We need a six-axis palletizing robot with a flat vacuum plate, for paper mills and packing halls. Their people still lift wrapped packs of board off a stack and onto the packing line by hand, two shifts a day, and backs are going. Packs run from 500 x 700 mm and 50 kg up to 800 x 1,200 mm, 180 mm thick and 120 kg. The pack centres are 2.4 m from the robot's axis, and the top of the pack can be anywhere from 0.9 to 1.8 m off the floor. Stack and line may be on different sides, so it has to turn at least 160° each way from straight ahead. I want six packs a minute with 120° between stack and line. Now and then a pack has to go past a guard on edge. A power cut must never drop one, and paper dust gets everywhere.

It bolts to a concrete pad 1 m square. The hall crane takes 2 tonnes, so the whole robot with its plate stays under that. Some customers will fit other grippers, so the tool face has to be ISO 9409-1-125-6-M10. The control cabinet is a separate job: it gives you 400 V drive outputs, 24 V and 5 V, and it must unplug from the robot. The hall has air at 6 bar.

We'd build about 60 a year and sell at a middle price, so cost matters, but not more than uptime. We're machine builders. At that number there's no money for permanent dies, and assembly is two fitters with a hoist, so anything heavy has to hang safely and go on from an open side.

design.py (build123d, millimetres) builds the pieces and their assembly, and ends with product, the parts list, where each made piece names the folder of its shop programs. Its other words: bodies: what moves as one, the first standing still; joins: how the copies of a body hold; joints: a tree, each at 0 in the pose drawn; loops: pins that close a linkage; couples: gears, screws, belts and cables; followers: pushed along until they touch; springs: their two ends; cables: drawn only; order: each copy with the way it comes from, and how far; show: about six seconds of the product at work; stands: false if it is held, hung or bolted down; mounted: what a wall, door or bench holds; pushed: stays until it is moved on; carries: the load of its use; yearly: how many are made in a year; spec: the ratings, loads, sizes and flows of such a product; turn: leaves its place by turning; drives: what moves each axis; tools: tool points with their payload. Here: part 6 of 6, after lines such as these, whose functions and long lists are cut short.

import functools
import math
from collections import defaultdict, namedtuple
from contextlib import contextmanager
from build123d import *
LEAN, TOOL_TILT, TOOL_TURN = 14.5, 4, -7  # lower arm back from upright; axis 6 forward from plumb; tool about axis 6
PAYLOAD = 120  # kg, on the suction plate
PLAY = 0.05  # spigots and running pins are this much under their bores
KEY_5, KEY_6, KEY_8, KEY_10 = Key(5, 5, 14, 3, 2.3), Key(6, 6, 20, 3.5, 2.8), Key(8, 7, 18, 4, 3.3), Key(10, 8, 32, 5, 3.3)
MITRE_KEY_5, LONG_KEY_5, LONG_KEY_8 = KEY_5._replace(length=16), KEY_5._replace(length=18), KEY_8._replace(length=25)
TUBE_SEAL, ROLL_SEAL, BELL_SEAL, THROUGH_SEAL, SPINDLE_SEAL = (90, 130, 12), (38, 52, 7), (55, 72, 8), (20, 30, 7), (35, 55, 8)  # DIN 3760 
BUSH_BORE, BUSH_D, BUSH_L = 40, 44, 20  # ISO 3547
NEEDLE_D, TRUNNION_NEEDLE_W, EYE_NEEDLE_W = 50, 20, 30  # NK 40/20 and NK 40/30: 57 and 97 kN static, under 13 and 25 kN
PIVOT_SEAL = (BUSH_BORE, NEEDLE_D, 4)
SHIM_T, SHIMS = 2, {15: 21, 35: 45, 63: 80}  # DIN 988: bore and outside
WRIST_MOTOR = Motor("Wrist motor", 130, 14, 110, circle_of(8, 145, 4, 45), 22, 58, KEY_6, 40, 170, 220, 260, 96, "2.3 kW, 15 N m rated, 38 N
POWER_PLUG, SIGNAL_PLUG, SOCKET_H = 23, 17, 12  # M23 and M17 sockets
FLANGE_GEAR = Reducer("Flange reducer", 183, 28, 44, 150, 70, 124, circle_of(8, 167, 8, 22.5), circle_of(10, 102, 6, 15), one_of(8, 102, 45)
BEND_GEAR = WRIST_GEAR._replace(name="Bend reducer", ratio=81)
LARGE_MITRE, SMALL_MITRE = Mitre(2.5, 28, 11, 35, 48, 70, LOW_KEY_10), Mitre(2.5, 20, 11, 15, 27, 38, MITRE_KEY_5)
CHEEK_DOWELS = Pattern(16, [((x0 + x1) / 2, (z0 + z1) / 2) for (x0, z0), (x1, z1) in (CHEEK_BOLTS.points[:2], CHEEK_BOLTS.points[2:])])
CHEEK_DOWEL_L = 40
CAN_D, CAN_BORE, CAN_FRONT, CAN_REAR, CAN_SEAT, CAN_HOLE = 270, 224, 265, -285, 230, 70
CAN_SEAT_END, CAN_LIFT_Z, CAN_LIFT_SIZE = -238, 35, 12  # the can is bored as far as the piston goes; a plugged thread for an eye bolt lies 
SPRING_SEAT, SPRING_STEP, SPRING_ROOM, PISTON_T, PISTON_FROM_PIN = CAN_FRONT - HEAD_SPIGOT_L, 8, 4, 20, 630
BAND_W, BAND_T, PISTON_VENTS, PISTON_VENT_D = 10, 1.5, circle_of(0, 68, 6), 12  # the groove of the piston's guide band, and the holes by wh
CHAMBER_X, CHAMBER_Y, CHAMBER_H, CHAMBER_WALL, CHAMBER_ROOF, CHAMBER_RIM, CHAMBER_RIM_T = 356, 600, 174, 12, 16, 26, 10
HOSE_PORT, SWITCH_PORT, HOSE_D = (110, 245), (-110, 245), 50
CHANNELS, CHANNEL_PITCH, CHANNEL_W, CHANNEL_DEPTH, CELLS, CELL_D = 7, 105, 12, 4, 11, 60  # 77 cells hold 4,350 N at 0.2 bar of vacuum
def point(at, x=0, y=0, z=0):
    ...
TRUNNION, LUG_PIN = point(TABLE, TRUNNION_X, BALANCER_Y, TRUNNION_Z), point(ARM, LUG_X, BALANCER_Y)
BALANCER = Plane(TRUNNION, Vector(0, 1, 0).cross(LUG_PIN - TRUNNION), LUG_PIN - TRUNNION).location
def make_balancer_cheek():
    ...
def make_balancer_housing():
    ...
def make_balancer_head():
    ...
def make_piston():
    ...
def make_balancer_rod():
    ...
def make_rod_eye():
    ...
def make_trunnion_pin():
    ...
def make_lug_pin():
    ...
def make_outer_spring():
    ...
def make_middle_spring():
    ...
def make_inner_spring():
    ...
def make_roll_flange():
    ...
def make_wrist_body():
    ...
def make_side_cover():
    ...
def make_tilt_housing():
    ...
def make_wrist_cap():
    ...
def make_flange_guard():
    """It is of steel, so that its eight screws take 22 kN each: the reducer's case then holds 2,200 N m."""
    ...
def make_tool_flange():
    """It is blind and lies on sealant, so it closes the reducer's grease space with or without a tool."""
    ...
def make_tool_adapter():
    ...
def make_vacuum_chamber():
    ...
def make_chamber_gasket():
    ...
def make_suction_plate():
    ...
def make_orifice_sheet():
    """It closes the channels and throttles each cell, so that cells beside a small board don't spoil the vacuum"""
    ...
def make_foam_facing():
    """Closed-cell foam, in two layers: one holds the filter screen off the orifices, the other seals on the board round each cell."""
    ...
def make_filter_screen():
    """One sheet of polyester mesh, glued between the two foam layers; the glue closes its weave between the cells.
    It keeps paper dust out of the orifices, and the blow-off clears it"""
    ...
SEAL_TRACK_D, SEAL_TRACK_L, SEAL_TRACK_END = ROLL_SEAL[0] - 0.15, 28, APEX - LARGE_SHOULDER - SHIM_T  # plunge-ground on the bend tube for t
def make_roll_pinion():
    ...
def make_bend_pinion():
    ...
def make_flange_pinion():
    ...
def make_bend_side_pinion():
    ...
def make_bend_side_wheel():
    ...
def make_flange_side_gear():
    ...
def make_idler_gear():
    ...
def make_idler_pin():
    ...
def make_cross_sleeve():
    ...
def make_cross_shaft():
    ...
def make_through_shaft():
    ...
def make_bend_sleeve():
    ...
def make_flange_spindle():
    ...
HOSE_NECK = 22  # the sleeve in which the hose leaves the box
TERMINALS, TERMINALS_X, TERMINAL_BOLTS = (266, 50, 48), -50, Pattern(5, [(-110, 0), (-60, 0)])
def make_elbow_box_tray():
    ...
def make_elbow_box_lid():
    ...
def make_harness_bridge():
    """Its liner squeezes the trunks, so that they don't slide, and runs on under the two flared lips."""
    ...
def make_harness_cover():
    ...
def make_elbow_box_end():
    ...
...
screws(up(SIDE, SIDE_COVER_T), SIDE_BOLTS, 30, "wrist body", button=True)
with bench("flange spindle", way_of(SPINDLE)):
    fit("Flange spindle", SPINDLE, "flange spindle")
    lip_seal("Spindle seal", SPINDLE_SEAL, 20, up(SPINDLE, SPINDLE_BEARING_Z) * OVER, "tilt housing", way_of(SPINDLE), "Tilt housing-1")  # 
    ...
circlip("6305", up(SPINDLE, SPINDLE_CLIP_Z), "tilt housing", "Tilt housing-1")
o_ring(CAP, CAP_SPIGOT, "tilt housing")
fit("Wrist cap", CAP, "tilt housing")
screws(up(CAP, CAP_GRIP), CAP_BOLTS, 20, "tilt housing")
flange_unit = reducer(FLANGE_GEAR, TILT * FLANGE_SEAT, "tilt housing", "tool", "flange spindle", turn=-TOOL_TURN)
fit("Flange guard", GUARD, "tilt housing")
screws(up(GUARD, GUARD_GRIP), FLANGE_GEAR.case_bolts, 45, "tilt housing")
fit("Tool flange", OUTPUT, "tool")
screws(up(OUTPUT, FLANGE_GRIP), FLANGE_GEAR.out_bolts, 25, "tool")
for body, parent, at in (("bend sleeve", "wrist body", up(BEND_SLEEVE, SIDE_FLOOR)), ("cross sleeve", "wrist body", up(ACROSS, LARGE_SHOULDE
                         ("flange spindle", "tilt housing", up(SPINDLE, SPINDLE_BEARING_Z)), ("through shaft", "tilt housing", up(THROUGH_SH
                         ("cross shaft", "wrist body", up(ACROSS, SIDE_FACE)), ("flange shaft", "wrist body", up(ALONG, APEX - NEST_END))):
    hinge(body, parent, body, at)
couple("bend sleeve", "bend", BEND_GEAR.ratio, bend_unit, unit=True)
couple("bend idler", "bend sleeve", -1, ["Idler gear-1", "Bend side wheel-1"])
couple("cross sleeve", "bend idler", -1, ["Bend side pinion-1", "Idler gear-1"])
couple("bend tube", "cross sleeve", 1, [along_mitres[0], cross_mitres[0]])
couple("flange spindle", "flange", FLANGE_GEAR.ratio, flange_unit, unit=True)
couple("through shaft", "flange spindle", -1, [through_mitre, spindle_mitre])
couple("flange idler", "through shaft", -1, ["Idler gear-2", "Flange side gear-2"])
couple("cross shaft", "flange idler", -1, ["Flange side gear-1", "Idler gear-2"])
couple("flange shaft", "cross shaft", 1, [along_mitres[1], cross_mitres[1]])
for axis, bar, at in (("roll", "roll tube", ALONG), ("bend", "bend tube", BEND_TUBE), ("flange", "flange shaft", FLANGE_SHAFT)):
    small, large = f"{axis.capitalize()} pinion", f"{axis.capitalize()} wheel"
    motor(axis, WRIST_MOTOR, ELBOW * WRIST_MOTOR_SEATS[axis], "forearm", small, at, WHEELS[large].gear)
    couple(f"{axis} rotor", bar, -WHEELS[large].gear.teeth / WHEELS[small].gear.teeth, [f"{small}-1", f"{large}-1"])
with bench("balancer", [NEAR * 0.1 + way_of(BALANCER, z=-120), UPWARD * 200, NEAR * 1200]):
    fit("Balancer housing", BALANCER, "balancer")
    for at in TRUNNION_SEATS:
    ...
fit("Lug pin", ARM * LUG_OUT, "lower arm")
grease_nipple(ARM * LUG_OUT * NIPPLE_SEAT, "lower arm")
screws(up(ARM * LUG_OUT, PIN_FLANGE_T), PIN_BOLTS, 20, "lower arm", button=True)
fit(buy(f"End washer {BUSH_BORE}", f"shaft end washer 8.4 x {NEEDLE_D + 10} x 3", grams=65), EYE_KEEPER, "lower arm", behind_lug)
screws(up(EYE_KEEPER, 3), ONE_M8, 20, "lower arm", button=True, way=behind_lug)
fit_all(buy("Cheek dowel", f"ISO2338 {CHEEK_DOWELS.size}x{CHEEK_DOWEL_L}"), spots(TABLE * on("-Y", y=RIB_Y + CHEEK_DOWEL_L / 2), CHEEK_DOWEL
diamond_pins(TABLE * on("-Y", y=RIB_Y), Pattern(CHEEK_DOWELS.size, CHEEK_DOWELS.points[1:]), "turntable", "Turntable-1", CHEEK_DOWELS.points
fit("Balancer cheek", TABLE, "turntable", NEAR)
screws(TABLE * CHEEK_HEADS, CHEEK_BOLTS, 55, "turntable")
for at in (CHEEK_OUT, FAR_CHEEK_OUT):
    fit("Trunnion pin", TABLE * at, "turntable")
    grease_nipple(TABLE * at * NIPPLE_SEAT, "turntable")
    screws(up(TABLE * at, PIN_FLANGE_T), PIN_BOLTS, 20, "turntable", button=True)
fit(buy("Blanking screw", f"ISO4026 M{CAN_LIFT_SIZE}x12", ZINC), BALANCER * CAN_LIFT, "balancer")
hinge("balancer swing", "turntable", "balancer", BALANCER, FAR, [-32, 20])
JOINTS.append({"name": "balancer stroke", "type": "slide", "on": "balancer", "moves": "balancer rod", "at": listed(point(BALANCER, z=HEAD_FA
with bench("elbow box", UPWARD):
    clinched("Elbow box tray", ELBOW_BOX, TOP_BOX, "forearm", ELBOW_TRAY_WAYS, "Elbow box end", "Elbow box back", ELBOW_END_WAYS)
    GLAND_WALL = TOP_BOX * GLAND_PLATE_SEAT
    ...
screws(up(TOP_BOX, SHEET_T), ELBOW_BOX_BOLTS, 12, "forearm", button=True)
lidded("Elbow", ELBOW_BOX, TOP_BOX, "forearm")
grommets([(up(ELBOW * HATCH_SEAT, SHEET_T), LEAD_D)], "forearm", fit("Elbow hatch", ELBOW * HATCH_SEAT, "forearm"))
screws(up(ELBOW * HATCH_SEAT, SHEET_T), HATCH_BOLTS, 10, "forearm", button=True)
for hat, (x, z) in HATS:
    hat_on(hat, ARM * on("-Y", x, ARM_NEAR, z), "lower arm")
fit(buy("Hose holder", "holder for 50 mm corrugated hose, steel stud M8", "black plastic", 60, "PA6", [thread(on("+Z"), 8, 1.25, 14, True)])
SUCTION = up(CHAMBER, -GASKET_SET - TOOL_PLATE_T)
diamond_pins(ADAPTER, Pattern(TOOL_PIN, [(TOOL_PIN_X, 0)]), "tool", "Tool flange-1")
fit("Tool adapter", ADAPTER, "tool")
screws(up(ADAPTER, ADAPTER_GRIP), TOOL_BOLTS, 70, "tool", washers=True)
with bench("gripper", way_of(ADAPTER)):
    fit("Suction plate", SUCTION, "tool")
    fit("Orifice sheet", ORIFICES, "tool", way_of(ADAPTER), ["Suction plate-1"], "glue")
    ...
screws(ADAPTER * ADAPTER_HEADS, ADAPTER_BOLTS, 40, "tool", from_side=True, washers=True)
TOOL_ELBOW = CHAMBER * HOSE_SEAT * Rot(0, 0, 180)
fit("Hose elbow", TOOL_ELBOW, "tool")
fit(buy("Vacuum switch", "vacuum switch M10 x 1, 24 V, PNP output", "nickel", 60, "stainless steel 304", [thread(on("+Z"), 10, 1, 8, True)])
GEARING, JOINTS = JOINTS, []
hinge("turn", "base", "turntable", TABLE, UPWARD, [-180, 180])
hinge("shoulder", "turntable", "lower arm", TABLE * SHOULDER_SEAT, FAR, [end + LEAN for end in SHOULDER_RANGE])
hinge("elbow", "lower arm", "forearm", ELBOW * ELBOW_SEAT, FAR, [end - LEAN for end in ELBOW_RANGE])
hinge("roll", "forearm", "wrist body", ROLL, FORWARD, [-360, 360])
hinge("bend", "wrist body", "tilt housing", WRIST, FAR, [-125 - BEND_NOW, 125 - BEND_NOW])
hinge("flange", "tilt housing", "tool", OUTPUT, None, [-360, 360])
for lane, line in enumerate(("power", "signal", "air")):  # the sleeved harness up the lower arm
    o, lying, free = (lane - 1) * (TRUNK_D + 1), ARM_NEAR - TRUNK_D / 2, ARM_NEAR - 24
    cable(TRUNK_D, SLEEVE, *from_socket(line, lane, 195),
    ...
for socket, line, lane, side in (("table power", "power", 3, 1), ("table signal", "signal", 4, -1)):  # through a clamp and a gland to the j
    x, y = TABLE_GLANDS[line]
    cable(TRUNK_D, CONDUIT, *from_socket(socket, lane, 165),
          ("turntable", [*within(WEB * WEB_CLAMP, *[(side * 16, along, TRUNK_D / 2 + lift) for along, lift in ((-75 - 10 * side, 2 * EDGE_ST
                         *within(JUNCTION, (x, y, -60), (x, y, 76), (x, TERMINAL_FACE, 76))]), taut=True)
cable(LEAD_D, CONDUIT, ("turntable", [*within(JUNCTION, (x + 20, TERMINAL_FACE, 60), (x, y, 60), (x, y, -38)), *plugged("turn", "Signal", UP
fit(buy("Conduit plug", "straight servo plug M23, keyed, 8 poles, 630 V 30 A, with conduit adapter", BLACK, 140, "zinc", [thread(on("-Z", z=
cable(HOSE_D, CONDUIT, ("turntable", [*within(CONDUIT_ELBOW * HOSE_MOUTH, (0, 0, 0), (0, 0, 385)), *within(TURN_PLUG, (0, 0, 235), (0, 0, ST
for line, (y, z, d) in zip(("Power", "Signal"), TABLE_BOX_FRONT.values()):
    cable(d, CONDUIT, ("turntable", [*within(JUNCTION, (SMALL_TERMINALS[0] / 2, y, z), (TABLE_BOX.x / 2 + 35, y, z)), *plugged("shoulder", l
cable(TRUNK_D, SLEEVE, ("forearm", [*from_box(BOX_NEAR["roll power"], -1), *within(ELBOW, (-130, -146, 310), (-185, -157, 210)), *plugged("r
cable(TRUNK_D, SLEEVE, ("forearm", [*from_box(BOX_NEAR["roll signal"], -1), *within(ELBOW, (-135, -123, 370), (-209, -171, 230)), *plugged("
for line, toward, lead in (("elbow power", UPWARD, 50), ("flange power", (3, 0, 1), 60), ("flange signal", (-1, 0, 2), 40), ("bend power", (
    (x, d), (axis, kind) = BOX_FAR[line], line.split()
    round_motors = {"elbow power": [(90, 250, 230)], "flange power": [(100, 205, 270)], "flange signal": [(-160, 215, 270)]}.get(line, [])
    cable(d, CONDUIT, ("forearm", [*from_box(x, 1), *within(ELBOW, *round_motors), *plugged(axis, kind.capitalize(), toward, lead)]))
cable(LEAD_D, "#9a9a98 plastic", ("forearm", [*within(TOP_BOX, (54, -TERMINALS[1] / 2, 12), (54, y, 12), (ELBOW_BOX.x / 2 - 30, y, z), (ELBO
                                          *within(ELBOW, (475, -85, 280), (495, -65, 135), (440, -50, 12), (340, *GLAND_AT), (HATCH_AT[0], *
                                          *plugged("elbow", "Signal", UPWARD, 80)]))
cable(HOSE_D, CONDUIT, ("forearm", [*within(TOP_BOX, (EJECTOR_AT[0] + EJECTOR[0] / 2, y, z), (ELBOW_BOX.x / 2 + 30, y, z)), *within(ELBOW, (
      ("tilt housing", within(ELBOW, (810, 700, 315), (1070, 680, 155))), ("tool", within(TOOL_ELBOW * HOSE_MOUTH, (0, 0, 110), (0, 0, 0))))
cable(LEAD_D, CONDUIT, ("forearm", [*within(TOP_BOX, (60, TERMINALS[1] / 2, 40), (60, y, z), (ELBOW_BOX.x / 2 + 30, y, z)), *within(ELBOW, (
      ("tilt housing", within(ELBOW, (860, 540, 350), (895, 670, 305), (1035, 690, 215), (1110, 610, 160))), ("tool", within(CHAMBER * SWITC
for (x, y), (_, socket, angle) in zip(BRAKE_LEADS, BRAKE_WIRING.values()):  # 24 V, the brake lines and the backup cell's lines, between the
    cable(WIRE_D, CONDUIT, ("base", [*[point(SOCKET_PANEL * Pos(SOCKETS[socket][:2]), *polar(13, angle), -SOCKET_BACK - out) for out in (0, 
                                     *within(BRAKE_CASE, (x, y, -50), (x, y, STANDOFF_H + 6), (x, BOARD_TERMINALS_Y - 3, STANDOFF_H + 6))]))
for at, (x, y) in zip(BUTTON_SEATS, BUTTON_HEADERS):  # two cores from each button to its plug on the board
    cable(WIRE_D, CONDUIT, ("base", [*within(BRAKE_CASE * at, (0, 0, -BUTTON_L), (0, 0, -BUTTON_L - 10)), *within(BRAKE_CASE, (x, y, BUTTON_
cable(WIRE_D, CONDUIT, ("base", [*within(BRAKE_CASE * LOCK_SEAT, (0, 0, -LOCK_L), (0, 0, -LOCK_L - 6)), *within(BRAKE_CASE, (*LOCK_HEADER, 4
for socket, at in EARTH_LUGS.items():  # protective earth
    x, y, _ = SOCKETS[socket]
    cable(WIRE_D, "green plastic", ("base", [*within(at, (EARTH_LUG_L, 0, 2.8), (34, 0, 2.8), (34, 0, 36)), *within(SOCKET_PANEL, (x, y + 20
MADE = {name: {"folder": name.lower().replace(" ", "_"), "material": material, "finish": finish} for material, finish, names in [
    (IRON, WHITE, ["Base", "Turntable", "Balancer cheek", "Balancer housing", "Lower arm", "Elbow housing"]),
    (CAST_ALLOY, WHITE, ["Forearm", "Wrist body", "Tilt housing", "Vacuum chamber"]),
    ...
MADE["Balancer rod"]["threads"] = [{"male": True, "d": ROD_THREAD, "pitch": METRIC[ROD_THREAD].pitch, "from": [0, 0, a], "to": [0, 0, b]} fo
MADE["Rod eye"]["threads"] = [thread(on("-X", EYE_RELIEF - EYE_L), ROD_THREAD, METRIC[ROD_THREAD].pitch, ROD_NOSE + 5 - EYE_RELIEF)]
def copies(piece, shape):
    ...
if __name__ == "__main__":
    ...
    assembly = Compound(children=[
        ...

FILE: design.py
        *copies("Diamond pin 8x20", make_diamond_pin(8)),  # Diamond pin 8x20
        *copies("Roll flange", make_roll_flange()),  # Roll flange
        *copies("Washer screw M10x30", make_washer_screw(30)),  # Washer screw M10x30
        *copies("Roll seal", make_lip_seal(SEAL_TRACK_D, *ROLL_SEAL[1:])),  # Roll seal
        *copies("Bearing 6307 inner ring", make_inner_ring("6307")),  # Bearing 6307 inner ring
        *copies("Bearing 6307 outer ring", make_outer_ring("6307")),  # Bearing 6307 outer ring
        *copies("Bearing 6902 inner ring", make_inner_ring("6902")),  # Bearing 6902 inner ring
        *copies("Bearing 6902 outer ring", make_outer_ring("6902")),  # Bearing 6902 outer ring
        *copies("Shim 63", make_ring(63, SHIMS[63], SHIM_T)),  # Shim 63
        *copies("Key 5x5x16", make_key(MITRE_KEY_5)),  # Key 5x5x16
        *copies("Large mitre gear", make_mitre_gear(LARGE_MITRE)),  # Large mitre gear
        *copies("Set screw", make_set_screw()),  # Set screw
        *copies("Small mitre gear", make_mitre_gear(SMALL_MITRE)),  # Small mitre gear
        *copies("Wrist body", make_wrist_body()),  # Wrist body
        *copies("O ring 80", make_o_ring(80)),  # O ring 80
        *copies("Bend reducer crank", make_reducer_crank(BEND_GEAR)),  # Bend reducer crank
        *copies("Bend reducer carrier", make_reducer_carrier(BEND_GEAR)),  # Bend reducer carrier
        *copies("Bend reducer case", make_reducer_case(BEND_GEAR)),  # Bend reducer case
        *copies("Bend reducer bearing", make_main_bearing(BEND_GEAR)),  # Bend reducer bearing
        *copies("Bend reducer disc", make_reducer_disc(BEND_GEAR)),  # Bend reducer disc
        *copies("Bend sleeve", make_bend_sleeve()),  # Bend sleeve
        *copies("Bearing 6811 inner ring", make_inner_ring("6811")),  # Bearing 6811 inner ring
        *copies("Bearing 6811 outer ring", make_outer_ring("6811")),  # Bearing 6811 outer ring
        *copies("Key 8x7x18", make_key(KEY_8)),  # Key 8x7x18
        *copies("Bend side wheel", make_bend_side_wheel()),  # Bend side wheel
        *copies("Cross sleeve", make_cross_sleeve()),  # Cross sleeve
        *copies("Cross shaft", make_cross_shaft()),  # Cross shaft
        *copies("Key 5x5x14", make_key(KEY_5)),  # Key 5x5x14
        *copies("Circlip 80", make_circlip(80)),  # Circlip 80
        *copies("Bend side pinion", make_bend_side_pinion()),  # Bend side pinion
        *copies("Idler pin", make_idler_pin()),  # Idler pin
        *copies("Idler gear", make_idler_gear()),  # Idler gear
        *copies("Flange side gear", make_flange_side_gear()),  # Flange side gear
        *copies("Tilt housing", make_tilt_housing()),  # Tilt housing
        *copies("Bearing 6202 inner ring", make_inner_ring("6202")),  # Bearing 6202 inner ring
        *copies("Bearing 6202 outer ring", make_outer_ring("6202")),  # Bearing 6202 outer ring
        *copies("Circlip 35", make_circlip(35)),  # Circlip 35
        *copies("Through seal", make_lip_seal(*THROUGH_SEAL)),  # Through seal
        *copies("Through shaft", make_through_shaft()),  # Through shaft
        *copies("Diamond pin 6x12", make_diamond_pin(6)),  # Diamond pin 6x12
        *copies("Side cover", make_side_cover()),  # Side cover
        *copies("Button screw M6x30", make_button_screw(6, 30)),  # Button screw M6x30
        *copies("Flange spindle", make_flange_spindle()),  # Flange spindle
        *copies("Spindle seal", make_lip_seal(*SPINDLE_SEAL)),  # Spindle seal
        *copies("Bearing 6305 inner ring", make_inner_ring("6305")),  # Bearing 6305 inner ring
        *copies("Bearing 6305 outer ring", make_outer_ring("6305")),  # Bearing 6305 outer ring
        *copies("Key 6x6x20", make_key(KEY_6)),  # Key 6x6x20
        *copies("Circlip 62", make_circlip(62)),  # Circlip 62
        *copies("O ring 166", make_o_ring(166)),  # O ring 166
        *copies("Wrist cap", make_wrist_cap()),  # Wrist cap
        *copies("Cap screw M6x20", make_cap_screw(6, 20)),  # Cap screw M6x20
        *copies("O ring 150", make_o_ring(150)),  # O ring 150
        *copies("Flange reducer crank", make_reducer_crank(FLANGE_GEAR)),  # Flange reducer crank
        *copies("Flange reducer carrier", make_reducer_carrier(FLANGE_GEAR)),  # Flange reducer carrier
        *copies("Flange reducer case", make_reducer_case(FLANGE_GEAR)),  # Flange reducer case
        *copies("Flange reducer bearing", make_main_bearing(FLANGE_GEAR)),  # Flange reducer bearing
        *copies("Flange reducer disc", make_reducer_disc(FLANGE_GEAR)),  # Flange reducer disc
        *copies("Flange guard", make_flange_guard()),  # Flange guard
        *copies("Cap screw M8x45", make_cap_screw(8, 45)),  # Cap screw M8x45
        *copies("Tool flange", make_tool_flange()),  # Tool flange
        *copies("O ring 110", make_o_ring(110)),  # O ring 110
        *copies("Wrist motor stator", make_motor_stator(WRIST_MOTOR)),  # Wrist motor stator
        *copies("Wrist motor rotor", make_motor_rotor(WRIST_MOTOR)),  # Wrist motor rotor
        *copies("Wrist motor brake", make_motor_brake(WRIST_MOTOR)),  # Wrist motor brake
        *copies("Wrist motor encoder", make_motor_encoder(WRIST_MOTOR)),  # Wrist motor encoder
        *copies("Roll pinion", make_roll_pinion()),  # Roll pinion
        *copies("End washer 22", make_ring(8.4, 34, 3)),  # End washer 22
        *copies("Cap screw M8x30", make_cap_screw(8, 30)),  # Cap screw M8x30
        *copies("Bend pinion", make_bend_pinion()),  # Bend pinion
        *copies("Cap screw M8x25", make_cap_screw(8, 25)),  # Cap screw M8x25
        *copies("Flange pinion", make_flange_pinion()),  # Flange pinion
        *copies("Balancer housing", make_balancer_housing()),  # Balancer housing
        *copies("Needle bearing 20", make_needle_bearing(TRUNNION_NEEDLE_W)),  # Needle bearing 20
        *copies("Pivot seal", make_lip_seal(*PIVOT_SEAL)),  # Pivot seal
        *copies("Bush", make_ring(BUSH_BORE, BUSH_D, BUSH_L)),  # Bush
        *copies("Balancer rod", make_balancer_rod()),  # Balancer rod
        *copies("Rod eye", make_rod_eye()),  # Rod eye
        *copies("Needle bearing 30", make_needle_bearing(EYE_NEEDLE_W)),  # Needle bearing 30
        *copies("Balancer head", make_balancer_head()),  # Balancer head
        *copies("Outer spring", make_outer_spring()),  # Outer spring
        *copies("Middle spring", make_middle_spring()),  # Middle spring
        *copies("Inner spring", make_inner_spring()),  # Inner spring
        *copies("Piston", make_piston()),  # Piston
        *copies("Guide band", make_ring(CAN_SEAT - 2 * BAND_T, CAN_SEAT - 2 * PLAY, BAND_W - 0.2)),  # Guide band
        *copies("Piston nut", make_piston_nut()),  # Piston nut
        *copies("Blanking screw", make_set_screw(CAN_LIFT_SIZE, 12)),  # Blanking screw
        *copies("Lug pin", make_lug_pin()),  # Lug pin
        *copies("Grease nipple", make_grease_nipple_nipple()),  # Grease nipple
        *copies("End washer 40", make_ring(8.4, NEEDLE_D + 10, 3)),  # End washer 40
        *copies("Cheek dowel", make_dowel(CHEEK_DOWELS.size, CHEEK_DOWEL_L)),  # Cheek dowel
        *copies("Balancer cheek", make_balancer_cheek()),  # Balancer cheek
        *copies("Trunnion pin", make_trunnion_pin()),  # Trunnion pin
        *copies("Elbow box tray", make_elbow_box_tray()),  # Elbow box tray
        *copies("Elbow box back", make_elbow_box_back()),  # Elbow box back
        *copies("Elbow box end", make_elbow_box_end()),  # Elbow box end
        *copies("Grommet 50", make_grommet(HOSE_D, HOSE_NECK)),  # Grommet 50
        *copies("Grommet 32", make_grommet(32)),  # Grommet 32
        *copies("Gland plate", make_gland_plate()),  # Gland plate
        *copies("Trunk grip", make_trunk_grip()),  # Trunk grip
        *copies("Elbow terminals", make_terminals(TERMINALS, TERMINAL_BOLTS)),  # Elbow terminals
        *copies("Ejector", make_ejector()),  # Ejector
        *copies("Silencer", make_silencer()),  # Silencer

        *copies("Elbow box gasket", make_elbow_box_gasket()),  # Elbow box gasket
        *copies("Elbow box lid", make_elbow_box_lid()),  # Elbow box lid
        *copies("Elbow hatch", make_elbow_hatch()),  # Elbow hatch
        *copies("Harness bridge", make_harness_bridge()),  # Harness bridge
        *copies("Bridge liner", make_bridge_liner()),  # Bridge liner
        *copies("Harness cover", make_harness_cover()),  # Harness cover
        *copies("Hose holder", make_hose_holder()),  # Hose holder
        *copies("Diamond pin 10x20", make_diamond_pin(10)),  # Diamond pin 10x20
        *copies("Tool adapter", make_tool_adapter()),  # Tool adapter
        *copies("Washer screw M10x70", make_washer_screw(70)),  # Washer screw M10x70
        *copies("Suction plate", make_suction_plate()),  # Suction plate
        *copies("Orifice sheet", make_orifice_sheet()),  # Orifice sheet
        *copies("Foam facing", make_foam_facing()),  # Foam facing
        *copies("Filter screen", make_filter_screen()),  # Filter screen
        *copies("Chamber gasket", make_chamber_gasket()),  # Chamber gasket
        *copies("Vacuum chamber", make_vacuum_chamber()),  # Vacuum chamber
        *copies("Vacuum switch", make_vacuum_switch()),  # Vacuum switch
        *copies("Signal plug", make_angled_plug(SIGNAL_PLUG)),  # Signal plug
        *copies("Conduit plug", make_straight_plug()),  # Conduit plug
        *copies("Power plug", make_angled_plug(POWER_PLUG, sleeved=True)),  # Power plug
        *copies("Sleeved signal plug", make_angled_plug(SIGNAL_PLUG, sleeved=True)),  # Sleeved signal plug
    ])

product = {
    "name": "Six-axis palletizing robot with vacuum plate",
    "yearly": 60,
    "pieces": {**MADE, **BOUGHT},
    "bodies": dict(BODIES),
    "joins": JOINS,
    "joints": JOINTS + GEARING,
    "couples": COUPLES,  # the wrist is a differential: motor 5 also turns with axis 4, and motor 6 with axes 4 and 5; each couple names only its own axis
    "loops": [{"between": ["balancer rod", "lower arm"], "at": listed(LUG_PIN), "axis": listed(FAR)}],
    "springs": [{"copy": spring, "from": ["balancer rod", listed(point(PISTON, z=k * SPRING_STEP))], "to": ["balancer", listed(point(BALANCER, z=SPRING_SEAT - k * SPRING_STEP))]}
                for k, spring in enumerate(springs)],
    "followers": [{"joint": "stop post", "between": ["Stop post-1", "Base-1"], "pushed": True}],
    "drives": [  # the lesser of the reducer's rating and the motor's torque times the ratio (150, 171, 161, 100, 106, 74) at 80 to 85% efficiency
        # Rated torque lasts to half of these speeds. Top speed is held for under a second of a move, on the motors' overload.
        {"joint": "turn", "by": MOTOR_PARTS["turn"], "rated": 4200, "peak": 10500, "speed": 120, "brake": True},
        {"joint": "shoulder", "by": MOTOR_PARTS["shoulder"], "rated": 5080, "peak": 12700, "speed": 105, "brake": True},
        {"joint": "elbow", "by": MOTOR_PARTS["elbow"], "rated": 4750, "peak": 11900, "speed": 110, "brake": True},
        {"joint": "roll", "by": MOTOR_PARTS["roll"], "rated": 1000, "peak": 2500, "speed": 165, "brake": True},
        {"joint": "bend", "by": MOTOR_PARTS["bend"], "rated": 1000, "peak": 2500, "speed": 150, "brake": True, "with": "roll"},
        {"joint": "flange", "by": MOTOR_PARTS["flange"], "rated": 600, "peak": 1500, "speed": 220, "brake": True, "with": "bend"},  # and with roll
    ],
    "tools": [{"on": "Suction plate-1", "at": listed(point(SUCTION)), "payload_kg": PAYLOAD}],
    "carries": [{"on": ["Suction plate-1"], "newtons": round(9.81 * PAYLOAD)}],
    # Rails, all from the control cabinet (three-phase 380 V, 10 kVA), which is left out:
    #   six drive outputs, 400 V: 17 A (42 A peak) for axes 1 to 3, 7 A (18 A peak) for axes 4 to 6, and earth: two power sockets
    #   24 V, 6 A for brakes, valves and switch; 5 V, 1.5 A for the encoders: two signal sockets
    #   3.6 V encoder backup: the lithium cell on the brake board, behind a resistor and a diode, with a lead to each signal socket.   Air, 6 bar: air coupling
    # Motors 1 and 2, with brakes and thermistors: trunks through the cable tube to the junction box, then a lead to each power and signal plug.
    # Motors 3 to 6, likewise: trunks through the tube and up the lower arm to the elbow box, then a lead to each plug.
    # Earth goes to the socket plate's earth screw, and in the power trunks to both boxes' rails and each motor's frame.
    # The brake board has a lead to the table signal socket for brakes 1 and 2, and one to the signal socket for brakes 3 to 6, each with its return.
    # While the key switch is held, each button in its box releases one brake, over a 1.6 A fuse of its own.
    # Ejector valves: two outputs; vacuum switch: one input; both over the elbow box's terminals and the signal trunk.
    # The stop buttons, gate switch and enabling switch open the cabinet's two contactors, which cut the drives and let all brakes close.
    "cables": CABLES,
    "order": BENCHES[0],
    "show": [
        {"move": {"shoulder": 45, "elbow": -10, "bend": TOOL_TILT - 35, "flange": TOOL_TURN}, "seconds": 1.3},
        {"move": {"shoulder": 10, "elbow": -10, "bend": TOOL_TILT}, "seconds": 0.9},
        {"move": {"turn": -120, "flange": 90}, "seconds": 2.2},
        {"move": {"shoulder": 70, "elbow": -35, "bend": TOOL_TILT - 35}, "seconds": 1.2},
        {"move": {"turn": -60, "shoulder": 15, "elbow": -30, "roll": 60, "bend": -40}, "seconds": 1.2},
        {"move": {"turn": 0, "shoulder": 0, "elbow": 0, "roll": 0, "bend": 0, "flange": 0}, "seconds": 1},
    ],
    "stands": False,
    "mounted": ["Pedestal foot-1"],
    "spec": {"grams": 1600000,
             "volts": 400,
             "flows": [{"of": "air", "bar": -0.6, "in": listed(point(SUCTION, z=CHANNEL_DEPTH / 2)), "out": listed(point(TOOL_ELBOW, z=-CHAMBER_ROOF)), "bore": 3}]},
}
